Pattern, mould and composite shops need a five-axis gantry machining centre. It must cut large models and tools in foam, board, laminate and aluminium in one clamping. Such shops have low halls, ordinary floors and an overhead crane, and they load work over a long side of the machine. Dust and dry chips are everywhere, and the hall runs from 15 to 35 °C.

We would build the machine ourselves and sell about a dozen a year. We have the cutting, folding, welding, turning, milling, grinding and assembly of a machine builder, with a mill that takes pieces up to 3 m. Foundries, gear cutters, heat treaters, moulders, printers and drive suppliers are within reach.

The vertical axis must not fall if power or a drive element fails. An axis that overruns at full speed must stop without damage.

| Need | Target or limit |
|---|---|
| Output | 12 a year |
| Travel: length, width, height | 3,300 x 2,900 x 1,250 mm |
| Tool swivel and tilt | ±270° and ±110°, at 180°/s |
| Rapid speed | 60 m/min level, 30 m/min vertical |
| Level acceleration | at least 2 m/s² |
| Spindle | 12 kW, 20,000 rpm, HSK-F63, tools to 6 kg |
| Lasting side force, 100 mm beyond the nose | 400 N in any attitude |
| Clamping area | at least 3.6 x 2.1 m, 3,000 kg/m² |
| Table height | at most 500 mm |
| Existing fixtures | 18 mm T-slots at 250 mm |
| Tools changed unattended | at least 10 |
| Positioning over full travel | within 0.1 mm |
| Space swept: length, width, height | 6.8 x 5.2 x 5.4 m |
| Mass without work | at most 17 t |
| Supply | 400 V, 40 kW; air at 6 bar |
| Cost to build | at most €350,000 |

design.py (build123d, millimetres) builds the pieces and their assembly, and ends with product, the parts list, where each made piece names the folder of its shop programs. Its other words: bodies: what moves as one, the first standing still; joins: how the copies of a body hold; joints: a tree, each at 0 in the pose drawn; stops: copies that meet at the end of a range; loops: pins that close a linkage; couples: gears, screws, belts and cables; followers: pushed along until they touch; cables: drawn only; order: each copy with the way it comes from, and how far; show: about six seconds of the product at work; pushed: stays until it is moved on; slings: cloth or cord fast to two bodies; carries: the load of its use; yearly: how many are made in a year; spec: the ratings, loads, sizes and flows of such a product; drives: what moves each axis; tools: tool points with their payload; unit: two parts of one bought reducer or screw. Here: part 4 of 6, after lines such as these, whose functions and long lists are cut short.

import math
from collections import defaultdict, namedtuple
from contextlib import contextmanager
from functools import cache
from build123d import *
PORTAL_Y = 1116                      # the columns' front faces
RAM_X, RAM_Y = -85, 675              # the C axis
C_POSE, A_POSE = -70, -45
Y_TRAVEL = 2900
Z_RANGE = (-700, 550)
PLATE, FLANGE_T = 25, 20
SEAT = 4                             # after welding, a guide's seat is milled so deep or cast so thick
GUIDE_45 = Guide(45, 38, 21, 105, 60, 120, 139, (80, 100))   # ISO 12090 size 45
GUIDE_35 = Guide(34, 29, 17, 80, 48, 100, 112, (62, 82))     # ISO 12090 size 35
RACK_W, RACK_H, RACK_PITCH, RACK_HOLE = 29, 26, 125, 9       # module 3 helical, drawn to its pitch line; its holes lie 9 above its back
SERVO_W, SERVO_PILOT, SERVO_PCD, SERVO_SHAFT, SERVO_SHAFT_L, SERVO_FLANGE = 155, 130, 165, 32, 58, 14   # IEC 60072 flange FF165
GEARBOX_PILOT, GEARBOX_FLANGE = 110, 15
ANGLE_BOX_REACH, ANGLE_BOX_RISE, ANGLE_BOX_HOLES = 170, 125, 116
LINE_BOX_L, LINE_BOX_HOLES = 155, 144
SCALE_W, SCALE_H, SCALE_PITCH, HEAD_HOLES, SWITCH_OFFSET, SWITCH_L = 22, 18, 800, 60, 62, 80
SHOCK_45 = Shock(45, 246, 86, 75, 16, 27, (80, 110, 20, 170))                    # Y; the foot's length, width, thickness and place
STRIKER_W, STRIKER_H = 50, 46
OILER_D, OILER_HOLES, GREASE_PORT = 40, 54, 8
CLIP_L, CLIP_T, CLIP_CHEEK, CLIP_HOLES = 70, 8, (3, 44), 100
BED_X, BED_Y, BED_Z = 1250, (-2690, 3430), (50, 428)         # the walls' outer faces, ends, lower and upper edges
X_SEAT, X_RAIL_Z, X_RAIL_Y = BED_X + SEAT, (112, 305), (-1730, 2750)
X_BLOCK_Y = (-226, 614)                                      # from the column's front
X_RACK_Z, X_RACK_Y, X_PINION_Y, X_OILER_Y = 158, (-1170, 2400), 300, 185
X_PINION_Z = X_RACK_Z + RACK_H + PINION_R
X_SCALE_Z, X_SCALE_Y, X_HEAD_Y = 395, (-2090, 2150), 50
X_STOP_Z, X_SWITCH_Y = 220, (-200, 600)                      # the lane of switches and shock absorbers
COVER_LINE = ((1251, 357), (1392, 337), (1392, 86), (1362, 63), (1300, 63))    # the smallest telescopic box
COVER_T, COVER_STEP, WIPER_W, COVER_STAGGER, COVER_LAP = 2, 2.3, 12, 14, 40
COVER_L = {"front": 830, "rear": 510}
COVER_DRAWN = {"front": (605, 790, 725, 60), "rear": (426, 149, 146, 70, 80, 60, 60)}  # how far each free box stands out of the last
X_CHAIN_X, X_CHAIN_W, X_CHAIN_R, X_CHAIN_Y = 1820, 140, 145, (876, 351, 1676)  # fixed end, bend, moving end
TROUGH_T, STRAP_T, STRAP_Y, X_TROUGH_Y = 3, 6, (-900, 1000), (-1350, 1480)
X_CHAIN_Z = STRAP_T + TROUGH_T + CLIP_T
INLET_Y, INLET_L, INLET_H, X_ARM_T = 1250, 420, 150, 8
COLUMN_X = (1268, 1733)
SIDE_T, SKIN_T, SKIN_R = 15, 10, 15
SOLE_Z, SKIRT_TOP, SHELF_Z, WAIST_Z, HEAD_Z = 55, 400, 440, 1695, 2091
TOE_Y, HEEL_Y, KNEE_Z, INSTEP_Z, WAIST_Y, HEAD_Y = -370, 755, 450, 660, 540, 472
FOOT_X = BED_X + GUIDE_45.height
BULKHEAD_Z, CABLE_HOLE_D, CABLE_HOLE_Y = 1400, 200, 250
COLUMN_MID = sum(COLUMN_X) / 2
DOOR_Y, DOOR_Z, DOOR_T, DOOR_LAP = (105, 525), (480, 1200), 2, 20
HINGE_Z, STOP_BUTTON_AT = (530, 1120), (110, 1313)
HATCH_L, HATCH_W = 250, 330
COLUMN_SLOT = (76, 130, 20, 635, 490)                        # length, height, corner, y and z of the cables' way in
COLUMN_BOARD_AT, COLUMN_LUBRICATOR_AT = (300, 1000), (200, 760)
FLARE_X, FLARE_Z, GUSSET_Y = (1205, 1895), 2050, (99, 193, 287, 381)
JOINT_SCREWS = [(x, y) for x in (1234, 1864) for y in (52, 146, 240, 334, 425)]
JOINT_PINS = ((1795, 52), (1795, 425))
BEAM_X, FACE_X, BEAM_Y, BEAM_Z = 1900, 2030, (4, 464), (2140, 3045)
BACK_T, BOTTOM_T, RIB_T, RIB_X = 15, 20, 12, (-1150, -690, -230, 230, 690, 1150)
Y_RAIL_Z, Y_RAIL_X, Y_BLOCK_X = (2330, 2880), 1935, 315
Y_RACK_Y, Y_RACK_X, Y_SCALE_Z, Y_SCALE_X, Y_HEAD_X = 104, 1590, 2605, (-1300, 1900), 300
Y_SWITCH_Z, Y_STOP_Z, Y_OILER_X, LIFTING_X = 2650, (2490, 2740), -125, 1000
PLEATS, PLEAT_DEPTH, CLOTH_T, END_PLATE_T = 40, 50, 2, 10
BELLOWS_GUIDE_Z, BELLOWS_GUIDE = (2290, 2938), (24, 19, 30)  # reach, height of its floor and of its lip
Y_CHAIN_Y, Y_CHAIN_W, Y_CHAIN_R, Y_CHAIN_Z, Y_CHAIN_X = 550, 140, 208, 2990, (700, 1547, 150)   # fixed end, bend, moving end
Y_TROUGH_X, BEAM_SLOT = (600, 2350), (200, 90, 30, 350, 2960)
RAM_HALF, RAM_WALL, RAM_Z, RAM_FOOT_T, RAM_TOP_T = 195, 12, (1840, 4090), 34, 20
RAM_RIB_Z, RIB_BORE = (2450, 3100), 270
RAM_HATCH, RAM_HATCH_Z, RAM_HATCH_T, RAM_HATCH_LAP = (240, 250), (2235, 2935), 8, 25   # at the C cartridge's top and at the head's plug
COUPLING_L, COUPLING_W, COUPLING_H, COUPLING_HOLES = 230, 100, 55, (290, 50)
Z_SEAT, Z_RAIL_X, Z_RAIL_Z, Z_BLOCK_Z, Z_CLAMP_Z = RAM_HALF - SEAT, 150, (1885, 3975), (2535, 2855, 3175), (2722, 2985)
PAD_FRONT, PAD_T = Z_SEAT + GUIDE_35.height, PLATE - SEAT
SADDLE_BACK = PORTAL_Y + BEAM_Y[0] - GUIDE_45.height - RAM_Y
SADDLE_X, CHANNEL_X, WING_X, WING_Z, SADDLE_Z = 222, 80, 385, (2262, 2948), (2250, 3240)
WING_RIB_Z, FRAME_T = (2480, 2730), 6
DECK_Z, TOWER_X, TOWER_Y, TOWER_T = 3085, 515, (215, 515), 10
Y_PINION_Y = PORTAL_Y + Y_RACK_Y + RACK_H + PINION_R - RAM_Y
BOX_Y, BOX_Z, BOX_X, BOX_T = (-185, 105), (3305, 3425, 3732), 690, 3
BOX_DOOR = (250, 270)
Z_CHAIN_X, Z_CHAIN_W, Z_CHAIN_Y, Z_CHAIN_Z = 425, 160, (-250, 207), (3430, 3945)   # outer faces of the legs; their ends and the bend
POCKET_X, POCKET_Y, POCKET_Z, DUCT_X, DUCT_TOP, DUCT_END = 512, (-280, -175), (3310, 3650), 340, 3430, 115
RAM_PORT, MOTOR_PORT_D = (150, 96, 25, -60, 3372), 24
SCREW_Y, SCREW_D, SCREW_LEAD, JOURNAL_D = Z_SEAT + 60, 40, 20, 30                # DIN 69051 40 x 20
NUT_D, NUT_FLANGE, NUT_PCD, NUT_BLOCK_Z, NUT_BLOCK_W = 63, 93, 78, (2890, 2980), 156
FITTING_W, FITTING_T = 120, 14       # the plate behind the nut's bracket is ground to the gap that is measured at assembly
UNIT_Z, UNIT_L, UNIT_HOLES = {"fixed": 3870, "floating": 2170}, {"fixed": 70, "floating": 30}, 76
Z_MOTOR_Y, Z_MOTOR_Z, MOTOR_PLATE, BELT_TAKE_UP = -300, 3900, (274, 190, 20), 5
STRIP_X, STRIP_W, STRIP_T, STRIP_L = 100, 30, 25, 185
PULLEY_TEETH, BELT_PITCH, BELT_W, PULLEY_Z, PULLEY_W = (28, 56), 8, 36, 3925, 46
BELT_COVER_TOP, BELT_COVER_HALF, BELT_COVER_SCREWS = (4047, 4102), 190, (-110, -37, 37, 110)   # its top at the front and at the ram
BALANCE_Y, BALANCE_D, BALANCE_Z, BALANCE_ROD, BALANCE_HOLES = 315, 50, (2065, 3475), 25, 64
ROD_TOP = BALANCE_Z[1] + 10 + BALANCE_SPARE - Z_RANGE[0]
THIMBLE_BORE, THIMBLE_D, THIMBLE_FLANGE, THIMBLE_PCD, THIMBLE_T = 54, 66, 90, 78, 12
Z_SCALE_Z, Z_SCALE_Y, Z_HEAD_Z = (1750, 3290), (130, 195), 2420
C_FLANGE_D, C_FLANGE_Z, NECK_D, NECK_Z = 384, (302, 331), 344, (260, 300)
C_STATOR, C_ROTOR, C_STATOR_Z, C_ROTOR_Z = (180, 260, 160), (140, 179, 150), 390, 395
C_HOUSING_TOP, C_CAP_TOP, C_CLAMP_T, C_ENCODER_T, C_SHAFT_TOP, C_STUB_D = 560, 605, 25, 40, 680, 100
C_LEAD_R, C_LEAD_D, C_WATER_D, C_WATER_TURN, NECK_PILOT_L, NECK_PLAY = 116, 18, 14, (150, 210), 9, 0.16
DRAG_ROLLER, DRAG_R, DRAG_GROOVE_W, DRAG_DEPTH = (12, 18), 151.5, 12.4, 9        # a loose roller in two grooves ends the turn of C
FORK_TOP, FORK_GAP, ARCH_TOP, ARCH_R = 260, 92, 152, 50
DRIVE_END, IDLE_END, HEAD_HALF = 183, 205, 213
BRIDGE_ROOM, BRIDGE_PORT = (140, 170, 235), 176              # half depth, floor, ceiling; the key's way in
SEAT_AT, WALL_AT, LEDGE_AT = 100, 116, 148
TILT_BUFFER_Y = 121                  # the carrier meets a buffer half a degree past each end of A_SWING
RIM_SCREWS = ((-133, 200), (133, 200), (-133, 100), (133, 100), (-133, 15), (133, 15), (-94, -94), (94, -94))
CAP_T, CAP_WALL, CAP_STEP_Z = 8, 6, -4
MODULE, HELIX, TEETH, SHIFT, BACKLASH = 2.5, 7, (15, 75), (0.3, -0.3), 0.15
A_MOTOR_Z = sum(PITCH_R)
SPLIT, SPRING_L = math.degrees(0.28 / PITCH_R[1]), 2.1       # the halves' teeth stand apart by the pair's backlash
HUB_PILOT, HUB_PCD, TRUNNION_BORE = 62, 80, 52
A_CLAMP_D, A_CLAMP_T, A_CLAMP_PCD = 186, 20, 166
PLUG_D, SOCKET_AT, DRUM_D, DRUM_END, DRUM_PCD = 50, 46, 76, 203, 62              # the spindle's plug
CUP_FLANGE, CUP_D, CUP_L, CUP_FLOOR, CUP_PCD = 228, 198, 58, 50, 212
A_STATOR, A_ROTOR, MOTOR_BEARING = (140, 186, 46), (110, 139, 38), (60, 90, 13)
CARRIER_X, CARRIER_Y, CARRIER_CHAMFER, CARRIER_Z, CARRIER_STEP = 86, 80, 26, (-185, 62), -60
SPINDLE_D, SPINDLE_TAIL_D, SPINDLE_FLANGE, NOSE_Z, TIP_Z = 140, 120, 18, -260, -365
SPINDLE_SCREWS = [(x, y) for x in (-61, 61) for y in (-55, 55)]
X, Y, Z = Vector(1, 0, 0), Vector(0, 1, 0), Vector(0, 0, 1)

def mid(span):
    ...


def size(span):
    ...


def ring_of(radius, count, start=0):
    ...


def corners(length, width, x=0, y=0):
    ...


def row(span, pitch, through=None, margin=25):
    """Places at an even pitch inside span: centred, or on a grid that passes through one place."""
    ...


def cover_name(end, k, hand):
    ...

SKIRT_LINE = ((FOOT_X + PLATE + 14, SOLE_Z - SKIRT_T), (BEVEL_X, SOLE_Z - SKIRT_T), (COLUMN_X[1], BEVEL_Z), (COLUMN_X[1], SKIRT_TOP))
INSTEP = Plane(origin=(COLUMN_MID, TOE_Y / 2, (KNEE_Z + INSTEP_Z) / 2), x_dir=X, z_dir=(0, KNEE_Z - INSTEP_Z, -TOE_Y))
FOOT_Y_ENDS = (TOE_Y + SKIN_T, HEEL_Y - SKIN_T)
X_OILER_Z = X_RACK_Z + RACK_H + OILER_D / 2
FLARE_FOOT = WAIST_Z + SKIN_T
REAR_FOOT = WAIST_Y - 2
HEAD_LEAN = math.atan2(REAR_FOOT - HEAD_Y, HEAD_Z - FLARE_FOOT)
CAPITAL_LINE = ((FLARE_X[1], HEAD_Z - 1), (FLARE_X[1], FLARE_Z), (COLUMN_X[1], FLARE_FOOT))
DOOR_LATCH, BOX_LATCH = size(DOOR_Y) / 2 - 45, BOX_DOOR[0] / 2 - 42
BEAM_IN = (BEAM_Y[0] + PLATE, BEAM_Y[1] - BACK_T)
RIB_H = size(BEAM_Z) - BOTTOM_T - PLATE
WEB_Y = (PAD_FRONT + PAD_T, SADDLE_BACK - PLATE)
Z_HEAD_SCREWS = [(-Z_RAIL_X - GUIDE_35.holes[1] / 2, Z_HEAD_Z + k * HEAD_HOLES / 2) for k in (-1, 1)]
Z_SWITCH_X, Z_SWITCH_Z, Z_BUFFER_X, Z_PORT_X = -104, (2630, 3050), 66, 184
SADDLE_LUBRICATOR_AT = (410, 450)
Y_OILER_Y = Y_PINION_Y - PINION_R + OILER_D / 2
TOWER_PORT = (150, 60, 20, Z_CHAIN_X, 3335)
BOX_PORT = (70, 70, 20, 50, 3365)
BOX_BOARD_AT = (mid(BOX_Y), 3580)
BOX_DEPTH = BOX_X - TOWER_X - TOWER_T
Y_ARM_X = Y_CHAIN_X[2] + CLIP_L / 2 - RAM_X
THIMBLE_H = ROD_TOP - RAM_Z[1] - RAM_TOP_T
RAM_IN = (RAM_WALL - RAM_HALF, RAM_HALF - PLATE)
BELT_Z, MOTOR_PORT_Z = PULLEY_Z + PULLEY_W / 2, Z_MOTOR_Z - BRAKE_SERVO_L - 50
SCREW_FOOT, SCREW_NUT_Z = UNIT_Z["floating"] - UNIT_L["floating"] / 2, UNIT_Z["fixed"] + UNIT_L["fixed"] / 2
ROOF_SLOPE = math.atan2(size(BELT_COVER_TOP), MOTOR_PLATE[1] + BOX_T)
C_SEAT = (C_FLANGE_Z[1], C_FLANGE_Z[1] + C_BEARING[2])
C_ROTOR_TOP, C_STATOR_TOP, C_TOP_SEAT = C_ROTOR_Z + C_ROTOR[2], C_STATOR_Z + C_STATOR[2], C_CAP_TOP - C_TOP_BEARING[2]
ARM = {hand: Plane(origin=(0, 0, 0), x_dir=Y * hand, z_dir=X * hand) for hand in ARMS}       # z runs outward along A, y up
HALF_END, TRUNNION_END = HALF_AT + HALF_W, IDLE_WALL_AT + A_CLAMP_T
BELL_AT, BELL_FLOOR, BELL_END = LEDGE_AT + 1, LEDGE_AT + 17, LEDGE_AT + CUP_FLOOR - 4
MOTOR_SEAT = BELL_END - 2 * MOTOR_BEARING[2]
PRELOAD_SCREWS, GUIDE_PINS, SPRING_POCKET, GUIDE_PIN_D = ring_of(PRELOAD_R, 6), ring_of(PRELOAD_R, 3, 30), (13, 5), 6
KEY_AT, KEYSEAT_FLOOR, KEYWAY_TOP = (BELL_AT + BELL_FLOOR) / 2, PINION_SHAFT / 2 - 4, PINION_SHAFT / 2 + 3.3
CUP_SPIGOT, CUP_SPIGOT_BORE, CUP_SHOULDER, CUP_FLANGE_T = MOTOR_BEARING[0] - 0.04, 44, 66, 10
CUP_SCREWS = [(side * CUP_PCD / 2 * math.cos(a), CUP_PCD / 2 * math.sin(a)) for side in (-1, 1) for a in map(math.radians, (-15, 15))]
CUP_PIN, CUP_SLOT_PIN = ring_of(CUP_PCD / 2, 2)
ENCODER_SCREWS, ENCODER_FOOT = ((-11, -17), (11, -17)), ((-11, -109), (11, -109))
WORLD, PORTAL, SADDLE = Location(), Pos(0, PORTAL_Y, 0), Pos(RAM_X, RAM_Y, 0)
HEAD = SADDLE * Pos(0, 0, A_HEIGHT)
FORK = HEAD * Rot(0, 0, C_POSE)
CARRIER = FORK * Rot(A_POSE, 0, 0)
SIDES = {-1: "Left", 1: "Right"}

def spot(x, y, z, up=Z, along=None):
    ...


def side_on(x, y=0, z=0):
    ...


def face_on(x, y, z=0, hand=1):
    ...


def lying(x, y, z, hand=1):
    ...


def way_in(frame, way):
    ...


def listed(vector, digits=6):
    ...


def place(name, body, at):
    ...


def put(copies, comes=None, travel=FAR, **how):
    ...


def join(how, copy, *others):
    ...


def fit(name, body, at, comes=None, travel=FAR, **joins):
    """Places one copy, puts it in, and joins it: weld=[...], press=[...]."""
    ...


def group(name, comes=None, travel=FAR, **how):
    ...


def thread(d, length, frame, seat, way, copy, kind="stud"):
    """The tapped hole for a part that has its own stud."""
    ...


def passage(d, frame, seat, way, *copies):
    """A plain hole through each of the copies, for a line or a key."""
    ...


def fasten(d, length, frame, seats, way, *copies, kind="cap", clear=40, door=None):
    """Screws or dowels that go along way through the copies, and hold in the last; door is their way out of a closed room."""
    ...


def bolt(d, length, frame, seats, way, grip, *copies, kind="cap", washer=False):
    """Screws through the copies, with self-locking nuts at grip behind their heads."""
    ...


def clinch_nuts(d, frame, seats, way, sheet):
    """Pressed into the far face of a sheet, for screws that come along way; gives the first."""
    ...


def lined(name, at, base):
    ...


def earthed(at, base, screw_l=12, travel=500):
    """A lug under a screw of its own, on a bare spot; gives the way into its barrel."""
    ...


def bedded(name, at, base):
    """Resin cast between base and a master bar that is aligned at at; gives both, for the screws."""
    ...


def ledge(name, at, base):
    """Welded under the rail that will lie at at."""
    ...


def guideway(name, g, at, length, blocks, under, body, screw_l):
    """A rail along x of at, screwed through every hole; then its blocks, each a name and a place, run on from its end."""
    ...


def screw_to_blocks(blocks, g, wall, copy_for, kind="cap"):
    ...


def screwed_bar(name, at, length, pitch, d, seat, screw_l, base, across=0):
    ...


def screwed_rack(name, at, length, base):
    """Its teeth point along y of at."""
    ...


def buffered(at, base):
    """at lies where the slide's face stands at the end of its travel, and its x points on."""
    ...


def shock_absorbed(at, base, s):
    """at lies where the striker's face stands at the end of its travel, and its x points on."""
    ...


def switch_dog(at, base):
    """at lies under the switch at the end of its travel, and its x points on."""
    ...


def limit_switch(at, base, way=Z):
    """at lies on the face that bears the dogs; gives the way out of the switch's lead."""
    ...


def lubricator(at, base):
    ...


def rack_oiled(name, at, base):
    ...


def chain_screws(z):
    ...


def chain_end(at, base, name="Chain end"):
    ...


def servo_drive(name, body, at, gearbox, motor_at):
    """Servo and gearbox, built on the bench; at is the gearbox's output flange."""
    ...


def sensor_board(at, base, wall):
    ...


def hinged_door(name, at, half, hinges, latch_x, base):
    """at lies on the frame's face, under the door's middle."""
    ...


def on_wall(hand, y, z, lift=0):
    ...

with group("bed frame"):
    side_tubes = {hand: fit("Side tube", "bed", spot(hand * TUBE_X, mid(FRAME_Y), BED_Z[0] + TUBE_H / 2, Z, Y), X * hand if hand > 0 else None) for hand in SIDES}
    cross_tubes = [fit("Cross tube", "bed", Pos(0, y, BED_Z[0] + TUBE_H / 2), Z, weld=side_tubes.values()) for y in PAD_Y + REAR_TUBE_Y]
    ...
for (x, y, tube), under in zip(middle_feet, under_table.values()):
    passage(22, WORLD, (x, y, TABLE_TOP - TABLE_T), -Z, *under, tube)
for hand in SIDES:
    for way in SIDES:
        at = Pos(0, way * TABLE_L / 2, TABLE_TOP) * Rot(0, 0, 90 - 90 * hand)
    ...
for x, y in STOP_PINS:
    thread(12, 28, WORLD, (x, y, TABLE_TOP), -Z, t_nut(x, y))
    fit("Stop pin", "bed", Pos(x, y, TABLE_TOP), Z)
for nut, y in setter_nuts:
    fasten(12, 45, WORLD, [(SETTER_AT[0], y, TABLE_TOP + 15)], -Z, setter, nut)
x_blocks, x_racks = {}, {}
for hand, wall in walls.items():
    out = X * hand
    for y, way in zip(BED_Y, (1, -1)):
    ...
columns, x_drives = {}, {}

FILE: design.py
for hand, side in SIDES.items():
    out, green = X * hand, "Green " if hand < 0 else ""
    named = lambda name: green + name.lower() if green else name
    head = fit("Reading head", "portal", PORTAL * spot(hand * (FOOT_X + SEAT), X_HEAD_Y, X_SCALE_Z, -out), out)
    with group(f"{side.lower()} column", out):
        inner = fit("Column inner plate", "portal", PORTAL * side_on(hand * (COLUMN_X[0] + SIDE_T / 2)))
        shelf = fit("Column shelf", "portal", PORTAL * lying(hand * COLUMN_X[0], 0, SHELF_Z + SIDE_T / 2, hand), -Z, weld=[inner])
        foot = fit(f"{side} foot plate", "portal", PORTAL * side_on(hand * (FOOT_X + PLATE / 2)), -Z, weld=[shelf])
        for y, way in zip(FOOT_Y_ENDS, (1, -1)):
            fit("Striker", "portal", PORTAL * spot(hand * FOOT_X, y + way * STRIKER_W / 2, X_STOP_Z, -out), -out, 100, weld=[foot])
        front = fit(f"{side} front skin", "portal", PORTAL, -Y, weld=[inner, foot])
        rear = fit(f"{side} rear skin", "portal", PORTAL, Y, weld=[inner, foot])
        fit("Column bulkhead", "portal", PORTAL * Pos(hand * COLUMN_MID, 0, BULKHEAD_Z + SKIN_T / 2), out, weld=[inner, front])
        outer = fit(f"{side} outer plate", "portal", PORTAL * side_on(hand * (COLUMN_X[1] - SIDE_T / 2)), out, weld=[front, rear])
        waist = fit("Column waist", "portal", PORTAL * Pos(hand * COLUMN_MID, 0, WAIST_Z + SKIN_T / 2), Z, weld=[inner, outer, front])
        webs = [fit(named("Flare web"), "portal", PORTAL * side_on(hand * x, 0, FLARE_FOOT), Z, weld=[waist]) for x in (COLUMN_X[0] + SIDE_T / 2, COLUMN_X[1] - SIDE_T / 2)]
        flare_front = fit(named("Flare front"), "portal", PORTAL * face_on(0, SKIN_T / 2, FLARE_FOOT, hand), -Y, weld=[waist, *webs])
        flare_rear = fit(named("Flare rear"), "portal", PORTAL * Pos(0, REAR_FOOT, FLARE_FOOT) * Rot(math.degrees(HEAD_LEAN), 0, 0) * face_on(0, -SKIN_T / 2, 2, hand), Y, weld=webs)
        flange = fit(named("Column flange"), "portal", PORTAL * lying(0, 0, HEAD_Z + FLANGE_T / 2, hand), Z, weld=[flare_front, *webs])
        ribs = []
        for y in GUSSET_Y:
            fit(named("Inner gusset"), "portal", PORTAL * face_on(hand * COLUMN_X[0], y, FLARE_FOOT, -hand), -out, weld=[webs[0], flange])
            ribs.append(fit(named("Outer gusset"), "portal", PORTAL * face_on(hand * COLUMN_X[1], y, FLARE_FOOT, hand), out, weld=[webs[1], flange]))
    screw_to_blocks(x_blocks[hand], GUIDE_45, PLATE - SEAT, lambda _: foot)
    behind = hand * (FOOT_X + PLATE)
    fasten(5, 40, PORTAL, [(behind, X_HEAD_Y + k * HEAD_HOLES / 2, X_SCALE_Z) for k in (-1, 1)], -out, foot, head)
    passage(12, PORTAL, (behind, X_HEAD_Y, X_SCALE_Z), -out, foot)
    for y, z in corners(size(X_BLOCK_Y), size(X_RAIL_Z), mid(X_BLOCK_Y), mid(X_RAIL_Z)):
        passage(GREASE_PORT, PORTAL, (behind, y, z), -out, foot)
    switches = [limit_switch(PORTAL * on_wall(hand, y, X_STOP_Z), foot) for y in X_SWITCH_Y]
    rack_oiled("X rack oiler", PORTAL * spot(behind, X_OILER_Y, X_OILER_Z, out), foot)
    pump = lubricator(PORTAL * spot(hand * (COLUMN_X[0] + SIDE_T), *COLUMN_LUBRICATOR_AT, out, Y * hand), inner)
    board = sensor_board(PORTAL * spot(hand * (COLUMN_X[0] + SIDE_T), *COLUMN_BOARD_AT, out, Y * hand), inner, SIDE_T)
    at = PORTAL * spot(behind, X_PINION_Y, X_PINION_Z, out, Y * hand)
    with group(f"{side.lower()} X drive", path=[[hand * 90, 0, 0], [0, 0, 400], [hand * 600, 0, 0]]):
        drive = servo_drive(f"{side.lower()} X", "portal", at, "Angle gearbox", at * spot(0, ANGLE_BOX_RISE, ANGLE_BOX_REACH, Y))
        drive["pinion"] = fit("Rack pinion", f"{side.lower()} X pinion", at * Pos(0, 0, X_SEAT - FOOT_X - PLATE), -out, 60, press=[drive["output"]])
    fasten(10, 35, at, [(*c, GEARBOX_FLANGE) for c in corners(ANGLE_BOX_HOLES, ANGLE_BOX_HOLES)], -Z, drive["case"], foot)
    x_drives[hand], columns[hand] = drive, {"inner": inner, "front": front, "rear": rear, "outer": outer, "flange": flange, "board": board, "ribs": ribs, "switches": switches, "pump": pump}
lined("Column", PORTAL * side_on(COLUMN_X[1], *COLUMN_SLOT[3:]), columns[1]["outer"])
portal_earth = earthed(PORTAL * side_on(COLUMN_X[0] + SIDE_T, 440, 760), columns[1]["inner"])

# ---------------------------------------------------------------- beam
def on_beam(x, z, lift=0, hand=1):
    return PORTAL * spot(x, BEAM_Y[0] - lift, z, -Y, X * hand)


with group("beam", Z):
    beam_face = fit("Beam face", "portal", PORTAL * face_on(0, BEAM_Y[0] + PLATE / 2, BEAM_Z[0]))
    for z in Y_RAIL_Z:
        ledge("Y ledge", on_beam(0, z, SEAT), beam_face)
    beam_bottom = fit("Beam bottom", "portal", PORTAL * Pos(0, 0, BEAM_Z[0] + BOTTOM_T / 2), Y, weld=[beam_face])
    beam_top = fit("Beam top", "portal", PORTAL * Pos(0, 0, BEAM_Z[1] - PLATE / 2), Y, weld=[beam_face])
    for name, x in [*[("Beam rib", x) for x in RIB_X], *[("Beam end", hand * (BEAM_X - RIB_T / 2)) for hand in SIDES]]:
        fit(name, "portal", PORTAL * side_on(x, mid(BEAM_IN), BEAM_Z[0] + BOTTOM_T + RIB_H / 2), Y, weld=[beam_face, beam_bottom, beam_top])
    beam_back = fit("Beam back", "portal", PORTAL * face_on(0, BEAM_Y[1] - BACK_T / 2, BEAM_Z[0]), Y, weld=[beam_bottom, beam_top])
    beam_pads = {hand: fit("Beam pad", "portal", PORTAL * lying(0, 0, BEAM_Z[0] - PLATE / 2, hand), -Z, weld=[beam_bottom]) for hand in SIDES}
for hand, pad in beam_pads.items():
    thread(24, PLATE, PORTAL, (hand * LIFTING_X, mid(BEAM_Y), BEAM_Z[1]), -Z, beam_top)       # for the crane's eye bolts
    resin = place("Joint bedding", "portal", PORTAL * lying(0, 0, HEAD_Z + FLANGE_T + SEAT / 2, hand))
    put([resin], in_place="poured")
    join("glue", resin, pad)
    fasten(20, 45, PORTAL, [(hand * x, y, HEAD_Z) for x, y in JOINT_SCREWS], Z, columns[hand]["flange"], resin, pad, clear=500)
    fasten(16, 45, PORTAL, [(hand * x, y, HEAD_Z) for x, y in JOINT_PINS], Z, columns[hand]["flange"], resin, pad, kind="pin", clear=500)
y_blocks, places = [], [("Large block", RAM_X + hand * Y_BLOCK_X) for hand in SIDES]
for at in (on_beam(0, z, SEAT) for z in Y_RAIL_Z):
    y_blocks += guideway("Y rail", GUIDE_45, at, 2 * Y_RAIL_X, places, bedded("Y rail", at, beam_face), "saddle", 45)
for hand, z in zip(SIDES, BELLOWS_GUIDE_Z):
    for stop_z in Y_STOP_Z:
        shock_absorbed(on_beam(hand * (Y_TRAVEL + STRIKER_W) / 2, stop_z, 0, hand), beam_face, SHOCK_45)
    switch_dog(on_beam(Y_HEAD_X + hand * (SWITCH_OFFSET + Y_TRAVEL / 2), Y_SWITCH_Z, 0, hand), beam_face)
    at = on_beam(0, z, 0, hand)
    guide = fit("Bellows guide", "portal", at, -Y)
    fasten(5, 16, at, [(x, 8, 4) for x in row((-FACE_X, FACE_X), 500)], -Z, guide, beam_face, kind="sunk")
y_rack = screwed_rack("Y rack", PORTAL * Pos(0, Y_RACK_Y + RACK_H / 2, BEAM_Z[1] + SEAT), 2 * Y_RACK_X, beam_top)
screwed_bar("Y scale", on_beam(mid(Y_SCALE_X), Y_SCALE_Z, SEAT), size(Y_SCALE_X), SCALE_PITCH, 5, SCALE_H - 5.5, 25, beam_face)
y_head = fit("Reading head", "saddle", SADDLE * spot(Y_HEAD_X, SADDLE_BACK - SEAT, Y_SCALE_Z, Y), -Y)
lined("Beam", PORTAL * spot(BEAM_SLOT[3], BEAM_Y[1], BEAM_SLOT[4], Y), beam_back)
at, end_at = PORTAL * Pos(mid(Y_TROUGH_X), Y_CHAIN_Y, Y_CHAIN_Z - CLIP_T - TROUGH_T), PORTAL * Pos(Y_CHAIN_X[0] + CLIP_L / 2, Y_CHAIN_Y, Y_CHAIN_Z - CLIP_T)
with group("beam trough", Y):
    beam_trough = fit("Beam trough", "portal", at)
    nut = clinch_nuts(6, end_at, chain_screws(-TROUGH_T), -Z, beam_trough)
fasten(8, 16, at, [(x - mid(Y_TROUGH_X), BEAM_Y[1] + TROUGH_T - Y_CHAIN_Y, -40) for x in row((Y_TROUGH_X[0], BEAM_X), 400)], -Y, beam_trough, beam_back)
y_chain_ends = [chain_end(end_at, nut)]

# ---------------------------------------------------------------- ram and saddle, built together on the bench
with group("ram and saddle", -Y):
    ram_back = fit("Ram back", "ram", SADDLE * face_on(0, RAM_HALF - PLATE / 2, RAM_Z[0]))
    ram_sides = {hand: fit(f"Ram {side.lower()} side", "ram", SADDLE * side_on(hand * (RAM_HALF - RAM_WALL / 2), 0, RAM_Z[0]), -Y, weld=[ram_back]) for hand, side in SIDES.items()}
    ram_ribs = [fit("Ram rib", "ram", SADDLE * Pos(0, mid(RAM_IN), z), -Y, weld=[ram_back, *ram_sides.values()]) for z in RAM_RIB_Z]
    ram_front = fit("Ram front", "ram", SADDLE * face_on(0, RAM_WALL / 2 - RAM_HALF, RAM_Z[0]), -Y, weld=ram_sides.values())
    ram_foot = fit("Ram foot", "ram", SADDLE * Pos(0, 0, RAM_Z[0] - RAM_FOOT_T), -Z, weld=[ram_back, ram_front, *ram_sides.values()])
    ram_top = fit("Ram top", "ram", SADDLE * Pos(0, 0, RAM_Z[1] + RAM_TOP_T / 2), Z, weld=[ram_back, ram_front, *ram_sides.values()])
    thread(20, RAM_TOP_T, SADDLE, (0, 60, RAM_Z[1] + RAM_TOP_T), -Z, ram_top)                 # for the crane's eye bolt
    coupling_at = SADDLE * Pos(0, 0, RAM_RIB_Z[1] - SKIN_T / 2)
    head_socket = place("Head socket", "ram", coupling_at)
    put([head_socket], path=[[0, 0, -130], [500, 0, 0]])
    fasten(6, 16, coupling_at, [(*c, -8) for c in corners(*COUPLING_HOLES)], Z, head_socket, ram_ribs[1], clear=110, door=[500, 0, 0])
    for hand, side in ram_sides.items():
        lined("Ram", SADDLE * spot(hand * RAM_HALF, *RAM_PORT[3:], X * hand), side)
    lined("Motor", SADDLE * spot(0, -RAM_HALF, MOTOR_PORT_Z, -Y), ram_front)
    places = [*[("Small block", z - mid(Z_RAIL_Z)) for z in Z_BLOCK_Z], *[("Rail clamp", z - mid(Z_RAIL_Z)) for z in Z_CLAMP_Z]]
    z_blocks = [b for hand in SIDES for b in guideway("Z rail", GUIDE_35, SADDLE * spot(hand * Z_RAIL_X, Z_SEAT, mid(Z_RAIL_Z), Y, Z), size(Z_RAIL_Z), places, [ram_back], "saddle", 35)]
    for face_z, switch_z, travel, way in zip(NUT_BLOCK_Z, Z_SWITCH_Z, Z_RANGE[::-1], (-1, 1)):
        switch_dog(SADDLE * spot(Z_SWITCH_X, RAM_HALF, switch_z - travel, Y, Z * way), ram_back)
        for hand in SIDES:          # they meet the nut's bracket
            buffered(SADDLE * spot(hand * Z_BUFFER_X, RAM_HALF, face_z - travel, Y, Z * way), ram_back)
    at = SADDLE * spot(-RAM_HALF, mid(Z_SCALE_Y), mid(Z_SCALE_Z), -X, Z)
    z_scale = fit("Z scale", "ram", at, -X)
    fasten(5, 25, at, [(x, -15, 14) for x in (-600, 0, 600)], -Z, z_scale, ram_sides[-1])
    z_head = fit("Z reading head", "saddle", SADDLE * spot(-SADDLE_X + 20, PAD_FRONT, Z_HEAD_Z, -Y, Z), Y)

    on_screw = lambda z: SADDLE * Pos(0, SCREW_Y, z)
    with group("ball screw", Y):
        ball_screw, ball_nut = place("Ball screw", "Z screw", on_screw(SCREW_FOOT)), place("Ball nut", "saddle", on_screw(NUT_BLOCK_Z[1]))
        put([ball_screw, ball_nut])
        nut_bracket = fit("Nut bracket", "saddle", on_screw(NUT_BLOCK_Z[1]), -Z)
        fasten(8, 35, on_screw(NUT_BLOCK_Z[1]), [(side * NUT_PCD / 2 * math.cos(a), NUT_PCD / 2 * math.sin(a), 16) for side in SIDES for a in map(math.radians, (-30, 0, 30))], -Z, ball_nut, nut_bracket)
        supports = {}
        for kind, way in (("fixed", Z), ("floating", -Z)):
            supports[kind], ring = place(f"{kind.capitalize()} support", "ram", on_screw(UNIT_Z[kind])), place(f"{kind.capitalize()} support ring", "Z screw", on_screw(UNIT_Z[kind]))
            put([supports[kind], ring], way, 300)
            join("press", ring, ball_screw)
        fit("Screw lock nut", "Z screw", on_screw(SCREW_NUT_Z), Z, 100)
        screw_pulley = fit("Screw pulley", "Z screw", on_screw(PULLEY_Z), Z, 100, clamp=[ball_screw])
    for kind, unit in supports.items():
        fasten(10, 80, on_screw(UNIT_Z[kind]), [(x * UNIT_HOLES / 2, 4, z) for x in SIDES for z in ((-20, 20) if kind == "fixed" else (0,))], -Y, unit, ram_back)
    fasten(10, 40, on_screw(UNIT_Z["fixed"]), [(x * UNIT_HOLES / 2, Z_SEAT - SCREW_Y + 22, 0) for x in SIDES], -Y, supports["fixed"], ram_back, kind="pin", clear=60)

    motor_at = SADDLE * Pos(0, Z_MOTOR_Y, Z_MOTOR_Z)
    with group("Z motor bracket", -Y):
        motor_plate = fit("Motor plate", "ram", SADDLE * Pos(0, -RAM_HALF, Z_MOTOR_Z))
        strips = {hand: fit("Motor strip", "ram", SADDLE * spot(hand * STRIP_X, -RAM_HALF, Z_MOTOR_Z - STRIP_L / 2, -Y, Z), -Z, weld=[motor_plate]) for hand in SIDES}
    for hand, strip in strips.items():
        fasten(10, 25, SADDLE, [(hand * STRIP_X, -RAM_HALF - STRIP_T + 11, Z_MOTOR_Z - z) for z in (40, 100, 160)], Y, strip, ram_front)
    z_stator, z_rotor = place("Brake servo case", "ram", motor_at), place("Brake servo rotor", "Z rotor", motor_at)
    put([z_stator, z_rotor], -Z, 200)
    bolt(10, 50, motor_at, [(*c, -SERVO_FLANGE) for c in ring_of(SERVO_PCD / 2, 4, 45)], Z, SERVO_FLANGE + MOTOR_PLATE[2], z_stator, washer=True)
    motor_pulley = fit("Motor pulley", "Z rotor", SADDLE * Pos(0, Z_MOTOR_Y, PULLEY_Z), Z, 100, clamp=[z_rotor])
    belt = place("Toothed belt", "ram", SADDLE * Pos(0, Z_MOTOR_Y, BELT_Z))
    put([belt], in_place="threaded")
    at = SADDLE * Pos(0, -RAM_HALF, Z_MOTOR_Z)
    with group("belt cover", Z):
        belt_cover = fit("Belt cover", "ram", at)
        fit("Belt cover roof", "ram", SADDLE * Pos(0, -RAM_HALF - MOTOR_PLATE[1] - BOX_T, BELT_COVER_TOP[0]) * Rot(math.degrees(ROOF_SLOPE), 0, 0) * Pos(0, 0, BOX_T / 2), Z, weld=[belt_cover])
        for hand in SIDES:
            fit("Belt cover floor", "ram", at * lying(0, 0, MOTOR_PLATE[2] + BOX_T / 2, hand), -Z, weld=[belt_cover])
    fasten(5, 12, at, [(x, -MOTOR_PLATE[1] - BOX_T, 11) for x in BELT_COVER_SCREWS], Y, belt_cover, motor_plate, kind="button")

    fitting_plate = fit("Fitting plate", "saddle", SADDLE * face_on(0, WEB_Y[1] + SEAT - FITTING_T / 2, mid(NUT_BLOCK_Z)), Y)
    with group("saddle", Y):
        saddle_back = fit("Saddle back", "saddle", SADDLE * face_on(0, SADDLE_BACK - PLATE / 2, SADDLE_Z[0]))
        for z in Y_STOP_Z:
            fit("Striker", "saddle", SADDLE * spot(0, SADDLE_BACK, z, Y), Y, weld=[saddle_back])
        saddle_pads, saddle_webs, caps, fronts, cheeks = {}, {}, {}, {}, {}
        for hand in SIDES:
            webs = [fit("Saddle web", "saddle", SADDLE * side_on(hand * x, 0, SADDLE_Z[0]), -Y, weld=[saddle_back]) for x in (CHANNEL_X + SIDE_T / 2, SADDLE_X - SIDE_T / 2)]
            saddle_webs[hand], saddle_pads[hand] = webs[1], fit("Saddle pad", "saddle", SADDLE * face_on(0, PAD_FRONT + PAD_T / 2, SADDLE_Z[0], hand), -Y, weld=webs)
            caps[hand] = fit("Saddle cap", "saddle", SADDLE * lying(0, 0, SADDLE_Z[1] + SIDE_T / 2, hand), Z, weld=webs)
            for z in WING_RIB_Z:
                fit("Wing rib", "saddle", SADDLE * lying(hand * SADDLE_X, WEB_Y[1], z, hand), -Y, weld=[saddle_back, webs[1]])
        deck = fit("Tower deck", "saddle", SADDLE * Pos(0, 0, DECK_Z + PLATE / 2), Y, weld=[saddle_back, *saddle_webs.values()])
        for hand in SIDES:
            fronts[hand] = fit("Tower front", "saddle", SADDLE * face_on(0, TOWER_Y[0] + TOWER_T / 2, 0, hand), -Y, weld=[deck])
            cheeks[hand] = fit("Tower cheek", "saddle", SADDLE * side_on(hand * (TOWER_X + TOWER_T / 2)), X * hand, weld=[deck, fronts[hand]])
        z_chain_ends = {hand: [chain_end(SADDLE * spot(hand * Z_CHAIN_X, TOWER_Y[0], Z_CHAIN_Z[0] + CLIP_L / 2, -Y, Z), fronts[hand], "Z chain end")] for hand in SIDES}
        for hand in SIDES:
            lined("Tower", SADDLE * spot(hand * TOWER_PORT[3], TOWER_Y[0] + TOWER_T, TOWER_PORT[4], Y), fronts[hand])
            lined("Box", SADDLE * spot(hand * (TOWER_X + TOWER_T), *BOX_PORT[3:], X * hand), cheeks[hand])
        saddle_earth = earthed(SADDLE * Pos(140, 490, DECK_Z + PLATE), deck)
        saddle_switches = {-1: [limit_switch(SADDLE * spot(Z_SWITCH_X, RAM_HALF, z, Y), saddle_pads[-1], -Z) for z in Z_SWITCH_Z]}
        passage(12, SADDLE, (Z_HEAD_SCREWS[0][0], WEB_Y[0], Z_HEAD_Z), -Y, saddle_pads[-1])
        for z in (*Z_BLOCK_Z, Z_CLAMP_Z[0]):
            passage(GREASE_PORT, SADDLE, (Z_PORT_X, WEB_Y[0], z), -Y, saddle_pads[1])
        for z in Z_CLAMP_Z:         # for the hose from clamp to clamp
            passage(GREASE_PORT, SADDLE, (Z_RAIL_X, WEB_Y[0], z), -Y, saddle_pads[1])
        barrels, rods = {}, {}
        for hand in SIDES:
            at = SADDLE * Pos(hand * Z_RAIL_X, BALANCE_Y, SADDLE_Z[1] + SIDE_T)
            barrels[hand], rods[hand] = place("Balance cylinder", "saddle", at), place("Balance rod", "ram", SADDLE * Pos(hand * Z_RAIL_X, BALANCE_Y, ROD_TOP))
            put([barrels[hand], rods[hand]], Z)
            fasten(8, 30, at, [(*c, 16) for c in corners(BALANCE_HOLES, BALANCE_HOLES)], -Z, barrels[hand], caps[hand])
    screw_to_blocks(z_blocks, GUIDE_35, PAD_T, lambda at: saddle_pads[1 if at.X > RAM_X else -1])
    fasten(5, 40, SADDLE, [(x, WEB_Y[0], z) for x, z in Z_HEAD_SCREWS], -Y, saddle_pads[-1], z_head)
    fasten(12, 55, SADDLE, [(x, SADDLE_BACK, z) for x, z in corners(76, 50, 0, mid(NUT_BLOCK_Z))], -Y, saddle_back, fitting_plate, nut_bracket)
    fasten(12, 60, SADDLE, [(0, SADDLE_BACK, mid(NUT_BLOCK_Z) + z) for z in (-25, 25)], -Y, saddle_back, fitting_plate, nut_bracket, kind="pin")
    for hand, piston in rods.items():
        at = SADDLE * Pos(hand * Z_RAIL_X, BALANCE_Y, RAM_Z[1] + RAM_TOP_T)
        thimble = fit("Balance thimble", "ram", at, Z, 200)
        fasten(6, 25, at, [(*c, 10) for c in ring_of(THIMBLE_PCD / 2, 4, 45)], -Z, thimble, ram_top, clear=160)
        fasten(8, 25, at, [(0, 0, THIMBLE_H + THIMBLE_T)], -Z, thimble, piston, kind="sunk")
screw_to_blocks(y_blocks, GUIDE_45, PLATE - SEAT, lambda _: saddle_back)
fasten(5, 40, SADDLE, [(Y_HEAD_X + k * HEAD_HOLES / 2, WEB_Y[1], Y_SCALE_Z) for k in (-1, 1)], Y, saddle_back, y_head)
passage(12, SADDLE, (Y_HEAD_X, WEB_Y[1], Y_SCALE_Z), Y, saddle_back)
for x, z in corners(2 * Y_BLOCK_X, size(Y_RAIL_Z), 0, mid(Y_RAIL_Z)):
    passage(GREASE_PORT, SADDLE, (x, WEB_Y[1], z), Y, saddle_back)
saddle_switches[1] = [limit_switch(on_beam(RAM_X + Y_HEAD_X + side * SWITCH_OFFSET, Y_SWITCH_Z), saddle_back) for side in SIDES]
saddle_pumps = {hand: lubricator(SADDLE * Pos(hand * SADDLE_LUBRICATOR_AT[0], SADDLE_LUBRICATOR_AT[1], DECK_Z + PLATE), deck) for hand in SIDES}
rack_oiled("Y rack oiler", SADDLE * Pos(Y_OILER_X, Y_OILER_Y, DECK_Z + PLATE), deck)

at = SADDLE * Pos(0, Y_PINION_Y, DECK_Z + PLATE)
with group("Y drive", Z):
    y_drive = servo_drive("Y", "saddle", at, "Line gearbox", at * Pos(0, 0, LINE_BOX_L) * Rot(0, 0, 45))
    y_drive["pinion"] = fit("Rack pinion", "Y pinion", SADDLE * Pos(0, Y_PINION_Y, BEAM_Z[1] + SEAT), -Z, 60, press=[y_drive["output"]])
fasten(10, 35, at, [(*c, GEARBOX_FLANGE) for c in corners(LINE_BOX_HOLES, LINE_BOX_HOLES)], -Z, y_drive["case"], deck)
with group("Y chain arm", Z):
    y_arm = fit("Y chain arm", "saddle", SADDLE * Pos(Y_ARM_X, 0, 0))
    y_chain_ends.append(chain_end(PORTAL * spot(Y_CHAIN_X[2] + CLIP_L / 2, Y_CHAIN_Y, Y_CHAIN_Z + 2 * Y_CHAIN_R + CLIP_T, -Z), y_arm))
fasten(10, 30, SADDLE, [(Y_ARM_X + x, 445, DECK_Z + PLATE + SKIN_T) for x in (-18, 18)], -Z, y_arm, deck)

box_boards, lid_nuts, LID_SCREWS = {}, {}, corners(POCKET_X - RAM_HALF - 34, size(POCKET_Z) - 50)
lid_at = {hand: SADDLE * face_on(hand * (RAM_HALF + POCKET_X) / 2, POCKET_Y[0] - DOOR_T / 2, mid(POCKET_Z)) for hand in SIDES}
for hand, side in SIDES.items():
    out, wall_x = X * hand, hand * (TOWER_X + TOWER_T)
    box_boards[hand] = sensor_board(SADDLE * spot(wall_x, *BOX_BOARD_AT, out, Y * hand), cheeks[hand], TOWER_T)
    for name, lid, z0, z1, lid_z in (("Gland box", "Gland box floor", *BOX_Z[:2], BOX_Z[0] + BOX_T / 2), ("Terminal box", "Terminal box roof", *BOX_Z[1:], BOX_Z[2] + BOX_T / 2)):
        at = SADDLE * spot(wall_x, mid(BOX_Y), (z0 + z1) / 2, out, -Y)
        with group(f"{side.lower()} {name.lower()}", out):
            box = fit(name, "saddle", at)
            fit(lid, "saddle", SADDLE * spot(wall_x, mid(BOX_Y), lid_z, Z * -hand, Y), Z * (1 if lid_z > BOX_Z[1] else -1), weld=[box])
            if name == "Terminal box":
                hinged_door("Box door", at * Pos(0, 0, BOX_DEPTH), BOX_DOOR[0] / 2, (-85, 85), BOX_LATCH, box)
        fasten(6, 12, at, [(*c, BOX_T) for c in corners(size(BOX_Y) + 32, z1 - z0 - 50)], -Z, box, cheeks[hand], kind="button")
    with group(f"{side.lower()} chain pocket", -Y):
        pocket = fit(f"{side} chain pocket", "ram", SADDLE)
        end_at = SADDLE * spot(hand * Z_CHAIN_X, POCKET_Y[1] - BOX_T, Z_CHAIN_Z[0] + CLIP_L / 2, -Y, Z)
        nut = clinch_nuts(6, end_at, chain_screws(-BOX_T), -Z, pocket)
        lid_nuts[hand] = clinch_nuts(5, lid_at[hand], [(*c, -DOOR_T / 2 - BOX_T) for c in LID_SCREWS], -Z, pocket)
        floor = fit("Pocket floor", "ram", SADDLE * lying(0, 0, POCKET_Z[0] + BOX_T / 2, hand), -Z, weld=[pocket])
        duct = fit("Cable duct", "ram", SADDLE * Pos(0, (DUCT_END + POCKET_Y[1]) / 2, 0) * Rot(0, 0, 90 - 90 * hand), Z, weld=[floor, pocket])
        roof = fit("Pocket roof", "ram", SADDLE * lying(0, 0, POCKET_Z[1] + BOX_T / 2, hand), Z, weld=[pocket])
        fit("Pocket stay", "ram", SADDLE * face_on(hand * RAM_HALF, POCKET_Y[1] - 8, POCKET_Z[1] + BOX_T, hand), Z, weld=[roof])
        z_chain_ends[hand].append(chain_end(end_at, nut, "Z chain end"))
    fasten(6, 12, SADDLE, [(hand * (RAM_HALF + BOX_T), (DUCT_END + POCKET_Y[1]) / 2 + y, DUCT_TOP + 28) for y in (-100, 0, 100)], -out, duct, ram_sides[hand], kind="button")

# ---------------------------------------------------------------- C cartridge
with group("C cartridge", -Z, 700):
    c_shaft = fit("C shaft", "fork", FORK)
    c_flange = fit("C flange", "ram", HEAD, Z, 500)
    fit("C seal", "ram", HEAD * Pos(0, 0, C_FLANGE_Z[0] + 4), -Z, 100, press=[c_flange])
    c_inner, c_outer = place("C bearing inner", "fork", FORK * Pos(0, 0, C_SEAT[0])), place("C bearing outer", "ram", HEAD * Pos(0, 0, C_SEAT[0]))
    put([c_inner, c_outer], Z, 500)
    join("press", c_inner, c_shaft)
    c_ring = fit("C clamp ring", "fork", FORK, Z, 500)
    fasten(6, 25, FORK, [(*c, C_SEAT[1] + 12) for c in ring_of(83, 8)], -Z, c_ring, c_shaft)
    c_housing = fit("C housing", "ram", HEAD, Z, 500, press=[c_outer])
    fasten(10, 35, HEAD, [(*c, C_FLANGE_Z[0] + 11) for c in ring_of(134, 8)], Z, c_flange, c_housing)
    c_stator, c_rotor = place("C stator", "ram", HEAD * Pos(0, 0, C_STATOR_Z)), place("C rotor", "fork", FORK * Pos(0, 0, C_ROTOR_Z))
    put([c_stator, c_rotor], Z, 500)
    join("glue", c_stator, c_housing)
    join("press", c_rotor, c_shaft)
    fit("Lock nut", "fork", FORK * Pos(0, 0, C_ROTOR_TOP), Z, 300)
    c_cap = fit("C cap", "ram", HEAD, Z, 300)
    fasten(8, 50, HEAD, [(*c, C_CAP_TOP - 10) for c in ring_of(138, 8, 22.5)], -Z, c_cap, c_housing)
    c_top = place("C top bearing inner", "fork", FORK * Pos(0, 0, C_TOP_SEAT)), place("C top bearing outer", "ram", HEAD * Pos(0, 0, C_TOP_SEAT))
    put(c_top, Z, 300)
    join("press", c_top[0], c_shaft)
    join("press", c_top[1], c_cap)
    c_clamp = fit("C clamp", "ram", HEAD * Pos(0, 0, C_CAP_TOP), Z, 300)
    fasten(6, 30, HEAD, [(*c, C_CAP_TOP + C_CLAMP_T - 7) for c in ring_of(95, 8, 22.5)], -Z, c_clamp, c_cap)
    c_encoder = place("C encoder", "ram", HEAD * Pos(0, 0, C_CAP_TOP + C_CLAMP_T)), place("C encoder hub", "fork", FORK * Pos(0, 0, C_CAP_TOP + C_CLAMP_T))
    put(c_encoder, Z, 300)
    join("clamp", c_encoder[1], c_shaft)
    fasten(5, 16, HEAD, [(*c, C_CAP_TOP + C_CLAMP_T + 8) for c in ring_of(80, 4, 45)], -Z, c_encoder[0], c_clamp)
    ram_earth = earthed(HEAD * Pos(0, C_LEAD_R, C_CAP_TOP), c_cap)
fasten(12, 35, HEAD, [(*c, C_FLANGE_Z[0] + 13) for c in ring_of(170, 8, 22.5)], Z, c_flange, ram_foot)
head_plug = place("Head plug", "ram", coupling_at)
put([head_plug], path=[[0, 0, -50], [500, 0, 0]])
for z in RAM_HATCH_Z:
    at = SADDLE * side_on(RAM_HALF + RAM_HATCH_T / 2, 0, z)
    hatch = fit("Ram hatch", "ram", at, X, 200)
    half_y, half_z = ((side + RAM_HATCH_LAP) / 2 for side in RAM_HATCH)
    fasten(6, 16, at, [(i * half_y, j * half_z, RAM_HATCH_T / 2) for i in (-1, 0, 1) for j in (-1, 0, 1) if i or j], -Z, hatch, ram_sides[1], kind="sunk")

# ---------------------------------------------------------------- fork head
with group("neck", -Z, 600):
    neck = fit("Neck", "fork", FORK)
    drag_roller = fit("Drag roller", "drag roller", FORK * Pos(DRAG_R, 0, NECK_Z[1] - DRAG_DEPTH), Z, 30)
fork = fit("Fork", "fork", FORK, -Z, 600)
fasten(10, 75, FORK, [(*c, BRIDGE_ROOM[2]) for c in ring_of(75, 12, 15)], Z, fork, neck, c_shaft, clear=400)
fit("Bridge plug", "fork", FORK, -Z, 400, press=[fork])
for y in (-TILT_BUFFER_Y, TILT_BUFFER_Y):
    fit("Tilt buffer", "fork", FORK * spot(0, y, ARCH_TOP, -Z), -Z, 40)
    thread(8, 12, FORK, (0, y, ARCH_TOP), Z, fork)
carrier = fit("Spindle carrier", "carrier", CARRIER, way_in(CARRIER, -Z), 500)
hubs, on_arm, on_hub = {}, {hand: FORK * plane.location for hand, plane in ARM.items()}, {hand: CARRIER * plane.location for hand, plane in ARM.items()}
for hand, arm in on_arm.items():
    out = way_in(arm, Z)
    fit("A seal", "fork", arm * Pos(0, 0, FORK_GAP), out, 300, press=[fork])
    fit("Seal sleeve", "carrier", on_hub[hand], out, 300)
    kind = "A" if hand < 0 else "Idle"
    a_inner, a_outer = place(f"{kind} bearing inner", "carrier", on_hub[hand] * Pos(0, 0, SEAT_AT)), place(f"{kind} bearing outer", "fork", arm * Pos(0, 0, SEAT_AT))
    put([a_inner, a_outer], out, 300)
    join("press", a_outer, fork)
    if hand < 0:
        retainer = fit("Bearing retainer", "fork", arm, out, 300)
        fasten(5, 16, arm, [(*c, WALL_AT + 5) for c in ring_of(77.5, 6)], -Z, retainer, fork, kind="sunk")
        with group("tilt wheel", out, 300):       # its guide pins are pressed in on the bench, with its back on an anvil
            hubs[hand] = fit("Tilt wheel", "carrier", on_hub[hand], press=[a_inner])
            fasten(GUIDE_PIN_D, 20, on_hub[hand], [(*c, HALF_END - 1) for c in GUIDE_PINS], -Z, hubs[hand], kind="pin")
    else:
        a_clamp = fit("A clamp", "fork", arm, out, 300)
        fasten(6, 25, arm, [(*c, TRUNNION_END - 7) for c in ring_of(A_CLAMP_PCD / 2, 8, 22.5)], -Z, a_clamp, fork)
        hubs[hand] = fit("Trunnion", "carrier", on_hub[hand], out, 300, press=[a_inner])
    fasten(8, 45, on_hub[hand], [(*c, WALL_AT) for c in ring_of(HUB_PCD / 2, 6)], -Z, hubs[hand], carrier)

arm, hub = on_arm[-1], on_hub[-1]
out = way_in(arm, Z)
fit("Wheel half", "carrier", hub * Rot(0, 0, SPLIT), out, 300)
spring_seat = HALF_END - SPRING_POCKET[1]
put([place("Disc springs", "carrier", hub * Pos(*c, spring_seat)) for c in PRELOAD_SCREWS], out, 30)
fasten(5, 16, hub, [(*c, spring_seat + SPRING_L) for c in PRELOAD_SCREWS], -Z, hubs[-1], kind="button")       # they set the preload
a_encoder = place("A encoder", "fork", arm), place("A encoder shaft", "carrier", hub)
put(a_encoder, out, 300)
encoder_arm = fit("Encoder arm", "fork", arm * Pos(0, 0, LEDGE_AT + BOX_T / 2), out, 300)
fasten(5, 12, arm, [(*c, LEDGE_AT + BOX_T) for c in ENCODER_FOOT], -Z, encoder_arm, fork)
fasten(3, 10, arm, [(*c, LEDGE_AT + BOX_T) for c in ENCODER_SCREWS], -Z, encoder_arm, a_encoder[0])
a_motor = arm * Pos(0, A_MOTOR_Z, 0)
a_rotor_at = a_motor * Rot(0, 0, 270 + 180 / TEETH[0] + ((90 + A_POSE) % (360 / TEETH[1]) - SPLIT / 2) * TEETH[1] / TEETH[0])      # a gap faces the wheel's tooth
with group("A motor", path=[[0, 0, 2 * MODULE + 0.3], listed(out * 300)]):
    cup = fit("Motor cup", "fork", a_motor)
    with group("A rotor", -out, 100):
        bell = fit("Rotor bell", "A rotor", a_rotor_at)
        for k in (0, 1):                  # pressed into the bell by their outer rings; the inner rings then slide onto the cup's spigot
            rings = place("Motor bearing inner", "fork", a_motor * Pos(0, 0, MOTOR_SEAT + k * MOTOR_BEARING[2])), place("Motor bearing outer", "A rotor", a_rotor_at * Pos(0, 0, MOTOR_SEAT + k * MOTOR_BEARING[2]))
            put(rings, out, 100)
            join("glue", rings[0], cup)   # retaining compound
        a_stator, a_rotor = place("A stator", "fork", a_motor * Pos(0, 0, LEDGE_AT + CUP_FLOOR - A_STATOR[2])), place("A rotor", "A rotor", a_rotor_at * Pos(0, 0, BELL_END - A_ROTOR[2]))
        put([a_stator, a_rotor], out, 100)
        with group("A pinion", -out, 100):
            tilt_pinion = fit("Tilt pinion", "A rotor", a_rotor_at, press=[bell])
            fit("Parallel key", "A rotor", a_rotor_at * Pos(KEYSEAT_FLOOR, 0, KEY_AT), way_in(a_rotor_at, X), 30)
    join("press", bell, a_rotor, "Motor bearing outer-1", "Motor bearing outer-2")
    join("glue", a_stator, cup)
fasten(6, 20, a_motor, [(*CUP_PIN, LEDGE_AT + CUP_FLANGE_T)], -Z, cup, fork, kind="pin")
fasten(6, 20, a_motor, [(*CUP_SLOT_PIN, LEDGE_AT + CUP_FLANGE_T)], -Z, fork, kind="pin")
fasten(6, 25, a_motor, [(*c, LEDGE_AT + CUP_FLANGE_T) for c in CUP_SCREWS], -Z, cup, fork)
spindle = place("Spindle housing", "carrier", CARRIER), place("Spindle shaft", "spindle", CARRIER)
put(spindle, way_in(CARRIER, -Z), 500)
fasten(8, 30, CARRIER, [(*c, CARRIER_Z[0] - SPINDLE_FLANGE + 9) for c in SPINDLE_SCREWS], Z, spindle[0], carrier, clear=100)
spindle_plug = fit("Spindle plug", "carrier", on_hub[1], way_in(on_hub[1], Z), 300)
fasten(5, 60, on_hub[1], [(*c, TRUNNION_END + 50) for c in ring_of(DRUM_PCD / 2, 3, 90)], -Z, spindle_plug, hubs[1])
fit("Tail seal", "carrier", CARRIER * Pos(0, 0, CARRIER_Z[1]), way_in(CARRIER, Z), 62, press=[spindle[0]])
tool = fit("Tool holder", "spindle", CARRIER * Pos(0, 0, NOSE_Z), way_in(CARRIER, -Z), 100, clamp=[spindle[1]])
drive_cover = fit("Drive cover", "fork", arm, out, 300)      # both covers lie on flange sealant
fasten(5, 35, arm, [(*c, HEAD_HALF - 7) for c in RIM_SCREWS if c[1] > CAP_STEP_Z], -Z, drive_cover, fork)
fasten(5, 20, arm, [(*c, DRIVE_END + CAP_T) for c in RIM_SCREWS if c[1] < CAP_STEP_Z], -Z, drive_cover, fork, kind="button")
idle_cover = fit("Idle cover", "fork", on_arm[1] * Pos(0, 0, IDLE_END + CAP_T / 2), way_in(on_arm[1], Z), 300)
fasten(5, 20, on_arm[1], [(*c, HEAD_HALF) for c in RIM_SCREWS], -Z, idle_cover, fork, kind="sunk")

# ---------------------------------------------------------------- chains, bellows, doors and covers
COVER_JOINTS = []                    # body, parent, end, how far the box stands out, one point of it
for hand, side in SIDES.items():
    out, column = X * hand, columns[hand]
    for end, toward, y in (("front", 1, BED_Y[0]), ("rear", -1, BED_Y[1])):
        boxes, parent = [place(cover_name(end, 0, hand), "bed", Pos(hand * BED_X, y, 0))], "bed"
        cap_y, toe = y - toward * COVER_T, toes[hand, y]
        for k, drawn in enumerate(COVER_DRAWN[end], 1):
            y, body = y + toward * drawn, cover_name(end, k, hand).lower()
            boxes.append(place(cover_name(end, k, hand), body, Pos(hand * BED_X, y, 0)))
            COVER_JOINTS.append((body, parent, end, drawn, (hand * COVER_LINE[1][0], y, 200)))
            parent = body
        skin_y = PORTAL_Y + (TOE_Y if end == "front" else HEEL_Y)
        boxes.append(place(cover_name(end, len(boxes), hand), "portal", Pos(hand * BED_X, skin_y - toward * COVER_L[end], 0)))
        put(boxes, Y * -toward, abs(skin_y - cap_y) + 50)
        fasten(6, 12, WORLD, [(hand * (BED_X - PLATE / 2), cap_y, z) for z in (110, 310)], Y * toward, boxes[0], toe, kind="button")
        fasten(6, 12, WORLD, [(hand * (COVER_LINE[1][0] + 30), skin_y - toward * 3, z) for z in (140, 300)], Y * toward, boxes[-1], column[end], kind="button")
    skirt = fit("Foot skirt", "portal", PORTAL * Pos(0, (TOE_Y + HEEL_Y) / 2, 0) * Rot(0, 0, 90 - 90 * hand), out)
    slope = (Vector(*SKIRT_LINE[2]) - Vector(*SKIRT_LINE[1])).normalized()
    for skin, y in ((column["front"], TOE_Y + SKIN_T / 2), (column["rear"], HEEL_Y - SKIN_T / 2)):
        fasten(5, 12, PORTAL, [(hand * COLUMN_X[1], y, 350)], -out, skirt, skin, kind="button")
        seat = Vector(*SKIRT_LINE[1]) + slope * 230
        fasten(5, 12, PORTAL, [(hand * seat.X, y, seat.Y)], Vector(-hand * slope.Y, 0, slope.X), skirt, skin, kind="button")
    cover = fit(f"{side} capital cover", "portal", PORTAL, out)
    slope = (Vector(*CAPITAL_LINE[1]) - Vector(*CAPITAL_LINE[2])).normalized()
    seat = Vector(*CAPITAL_LINE[2]) + slope * 110 + slope.cross(Z) * DOOR_T
    for k in (0, -1):
        fasten(5, 12, PORTAL, [(hand * (FLARE_X[1] + DOOR_T), GUSSET_Y[k], (FLARE_Z + HEAD_Z) / 2 + 2)], -out, cover, column["ribs"][k], kind="button")
        fasten(5, 12, PORTAL, [(hand * seat.X, GUSSET_Y[k], seat.Y)], Vector(-hand * slope.Y, 0, slope.X), cover, column["ribs"][k], kind="button")
    hinged_door("Column door", PORTAL * spot(hand * COLUMN_X[1], mid(DOOR_Y), mid(DOOR_Z), out, Y), size(DOOR_Y) / 2, [hand * (z - mid(DOOR_Z)) for z in HINGE_Z], DOOR_LATCH, column["outer"])
    at = PORTAL * Pos((hand - 1) * COLUMN_MID, 0, 0) * INSTEP.location
    hatch = fit("Toe hatch", "portal", at * Pos(0, 0, DOOR_T / 2), way_in(at, Z), 200)
    fit("Hatch plug", "portal", at * Pos(0, 0, DOOR_T), way_in(at, Z), 100, clamp=[hatch])
    fasten(5, 12, at, [(*c, DOOR_T) for c in corners(HATCH_W - DOOR_LAP, HATCH_L - DOOR_LAP)], -Z, hatch, column["front"], kind="button")
    at = PORTAL * spot(hand * COLUMN_X[1], *STOP_BUTTON_AT, out, Y * hand)
    button = place("Stop button box", "portal", at), place("Stop button", "portal", at)
    put(button, out)
    fasten(4, 20, at, [(*c, 10) for c in ((-25, -25), (25, 25))], -Z, button[0], column["outer"])

    frame = fit("Bellows frame", "saddle", PORTAL * side_on(RAM_X + hand * (SADDLE_X + FRAME_T / 2)), -Y)
    fasten(6, 20, SADDLE, [(hand * (SADDLE_X + FRAME_T), WEB_Y[0] + 16, z) for z in (2340, 2605, 2870)], -out, frame, saddle_webs[hand], kind="button")
    cloth = fit(f"{side} beam bellows", "portal", PORTAL * Pos(-FACE_X if hand < 0 else RAM_X + SADDLE_X + FRAME_T, 0, 0), out, FACE_X)
    end_plate = fit("Bellows end plate", "portal", PORTAL * side_on(hand * (FACE_X + END_PLATE_T / 2)), out)
    fasten(8, 25, PORTAL, [(hand * (FACE_X + END_PLATE_T), BEAM_Y[0] + PLATE / 2, z) for z in (2280, 2620, 2960)], -out, end_plate, beam_face, kind="button")
    join("glue", cloth, frame, end_plate)

    chain = place("Z chain", "ram", SADDLE * spot(hand * Z_CHAIN_X, mid(Z_CHAIN_Y), Z_CHAIN_Z[1], Y, Z))
    put([chain], in_place="threaded")
    join("clamp", chain, *z_chain_ends[hand])
    lid = fit("Pocket lid", "ram", lid_at[hand], -Y)
    fasten(5, 8, lid_at[hand], [(*c, DOOR_T / 2) for c in LID_SCREWS], -Z, lid, lid_nuts[hand], kind="button")
y_chain = fit("Y chain", "portal", PORTAL * Pos(Y_CHAIN_X[1], Y_CHAIN_Y, Y_CHAIN_Z + Y_CHAIN_R), X, clamp=y_chain_ends)
at, end_at = Pos(X_CHAIN_X, INLET_Y, STRAP_T + TROUGH_T), spot(X_CHAIN_X, X_CHAIN_Y[0] - CLIP_L / 2, STRAP_T + TROUGH_T, Z, Y)
INLET_SCREWS = corners(100, INLET_L - 24)
with group("floor trough", X):
    floor_trough = fit("Floor trough", "bed", spot(X_CHAIN_X, mid(X_TROUGH_Y), STRAP_T, Z, Y))
    nuts = clinch_nuts(5, at, [(*c, -TROUGH_T) for c in INLET_SCREWS], -Z, floor_trough), clinch_nuts(6, end_at, chain_screws(-TROUGH_T), -Z, floor_trough)
for strap, y in zip(straps, STRAP_Y):
    fasten(5, 8, WORLD, [(X_CHAIN_X + x, y, STRAP_T + TROUGH_T) for x in (-50, 50)], -Z, floor_trough, strap, kind="button")
bed_earth = earthed(Pos(X_CHAIN_X - 120, STRAP_Y[1], STRAP_T), straps[1], 8, 30)
inlet = fit("Inlet box", "bed", at, Z, 300)
fasten(5, 10, at, [(*c, 4) for c in INLET_SCREWS], -Z, inlet, nuts[0], clear=200)
x_chain_ends = [chain_end(end_at, nuts[1])]
x_chain = fit("X chain", "bed", spot(X_CHAIN_X, X_CHAIN_Y[1], X_CHAIN_Z + X_CHAIN_R, Z, -Y), Z, 300)
arm_y = X_CHAIN_Y[2] - CLIP_L / 2
with group("X chain arm", path=[[0, 110, 0], [400, 0, 0]]):
    x_arm = fit("X chain arm", "portal", Pos(0, arm_y, 0))
    x_chain_ends.append(chain_end(spot(X_CHAIN_X, arm_y, X_CHAIN_Z + 2 * X_CHAIN_R + CLIP_T, -Z, Y), x_arm))
fasten(8, 20, WORLD, [(COLUMN_X[1] + X_ARM_T, arm_y + y, SKIRT_TOP + 40) for y in (-18, 18)], -X, x_arm, columns[1]["outer"])
join("clamp", x_chain, *x_chain_ends)
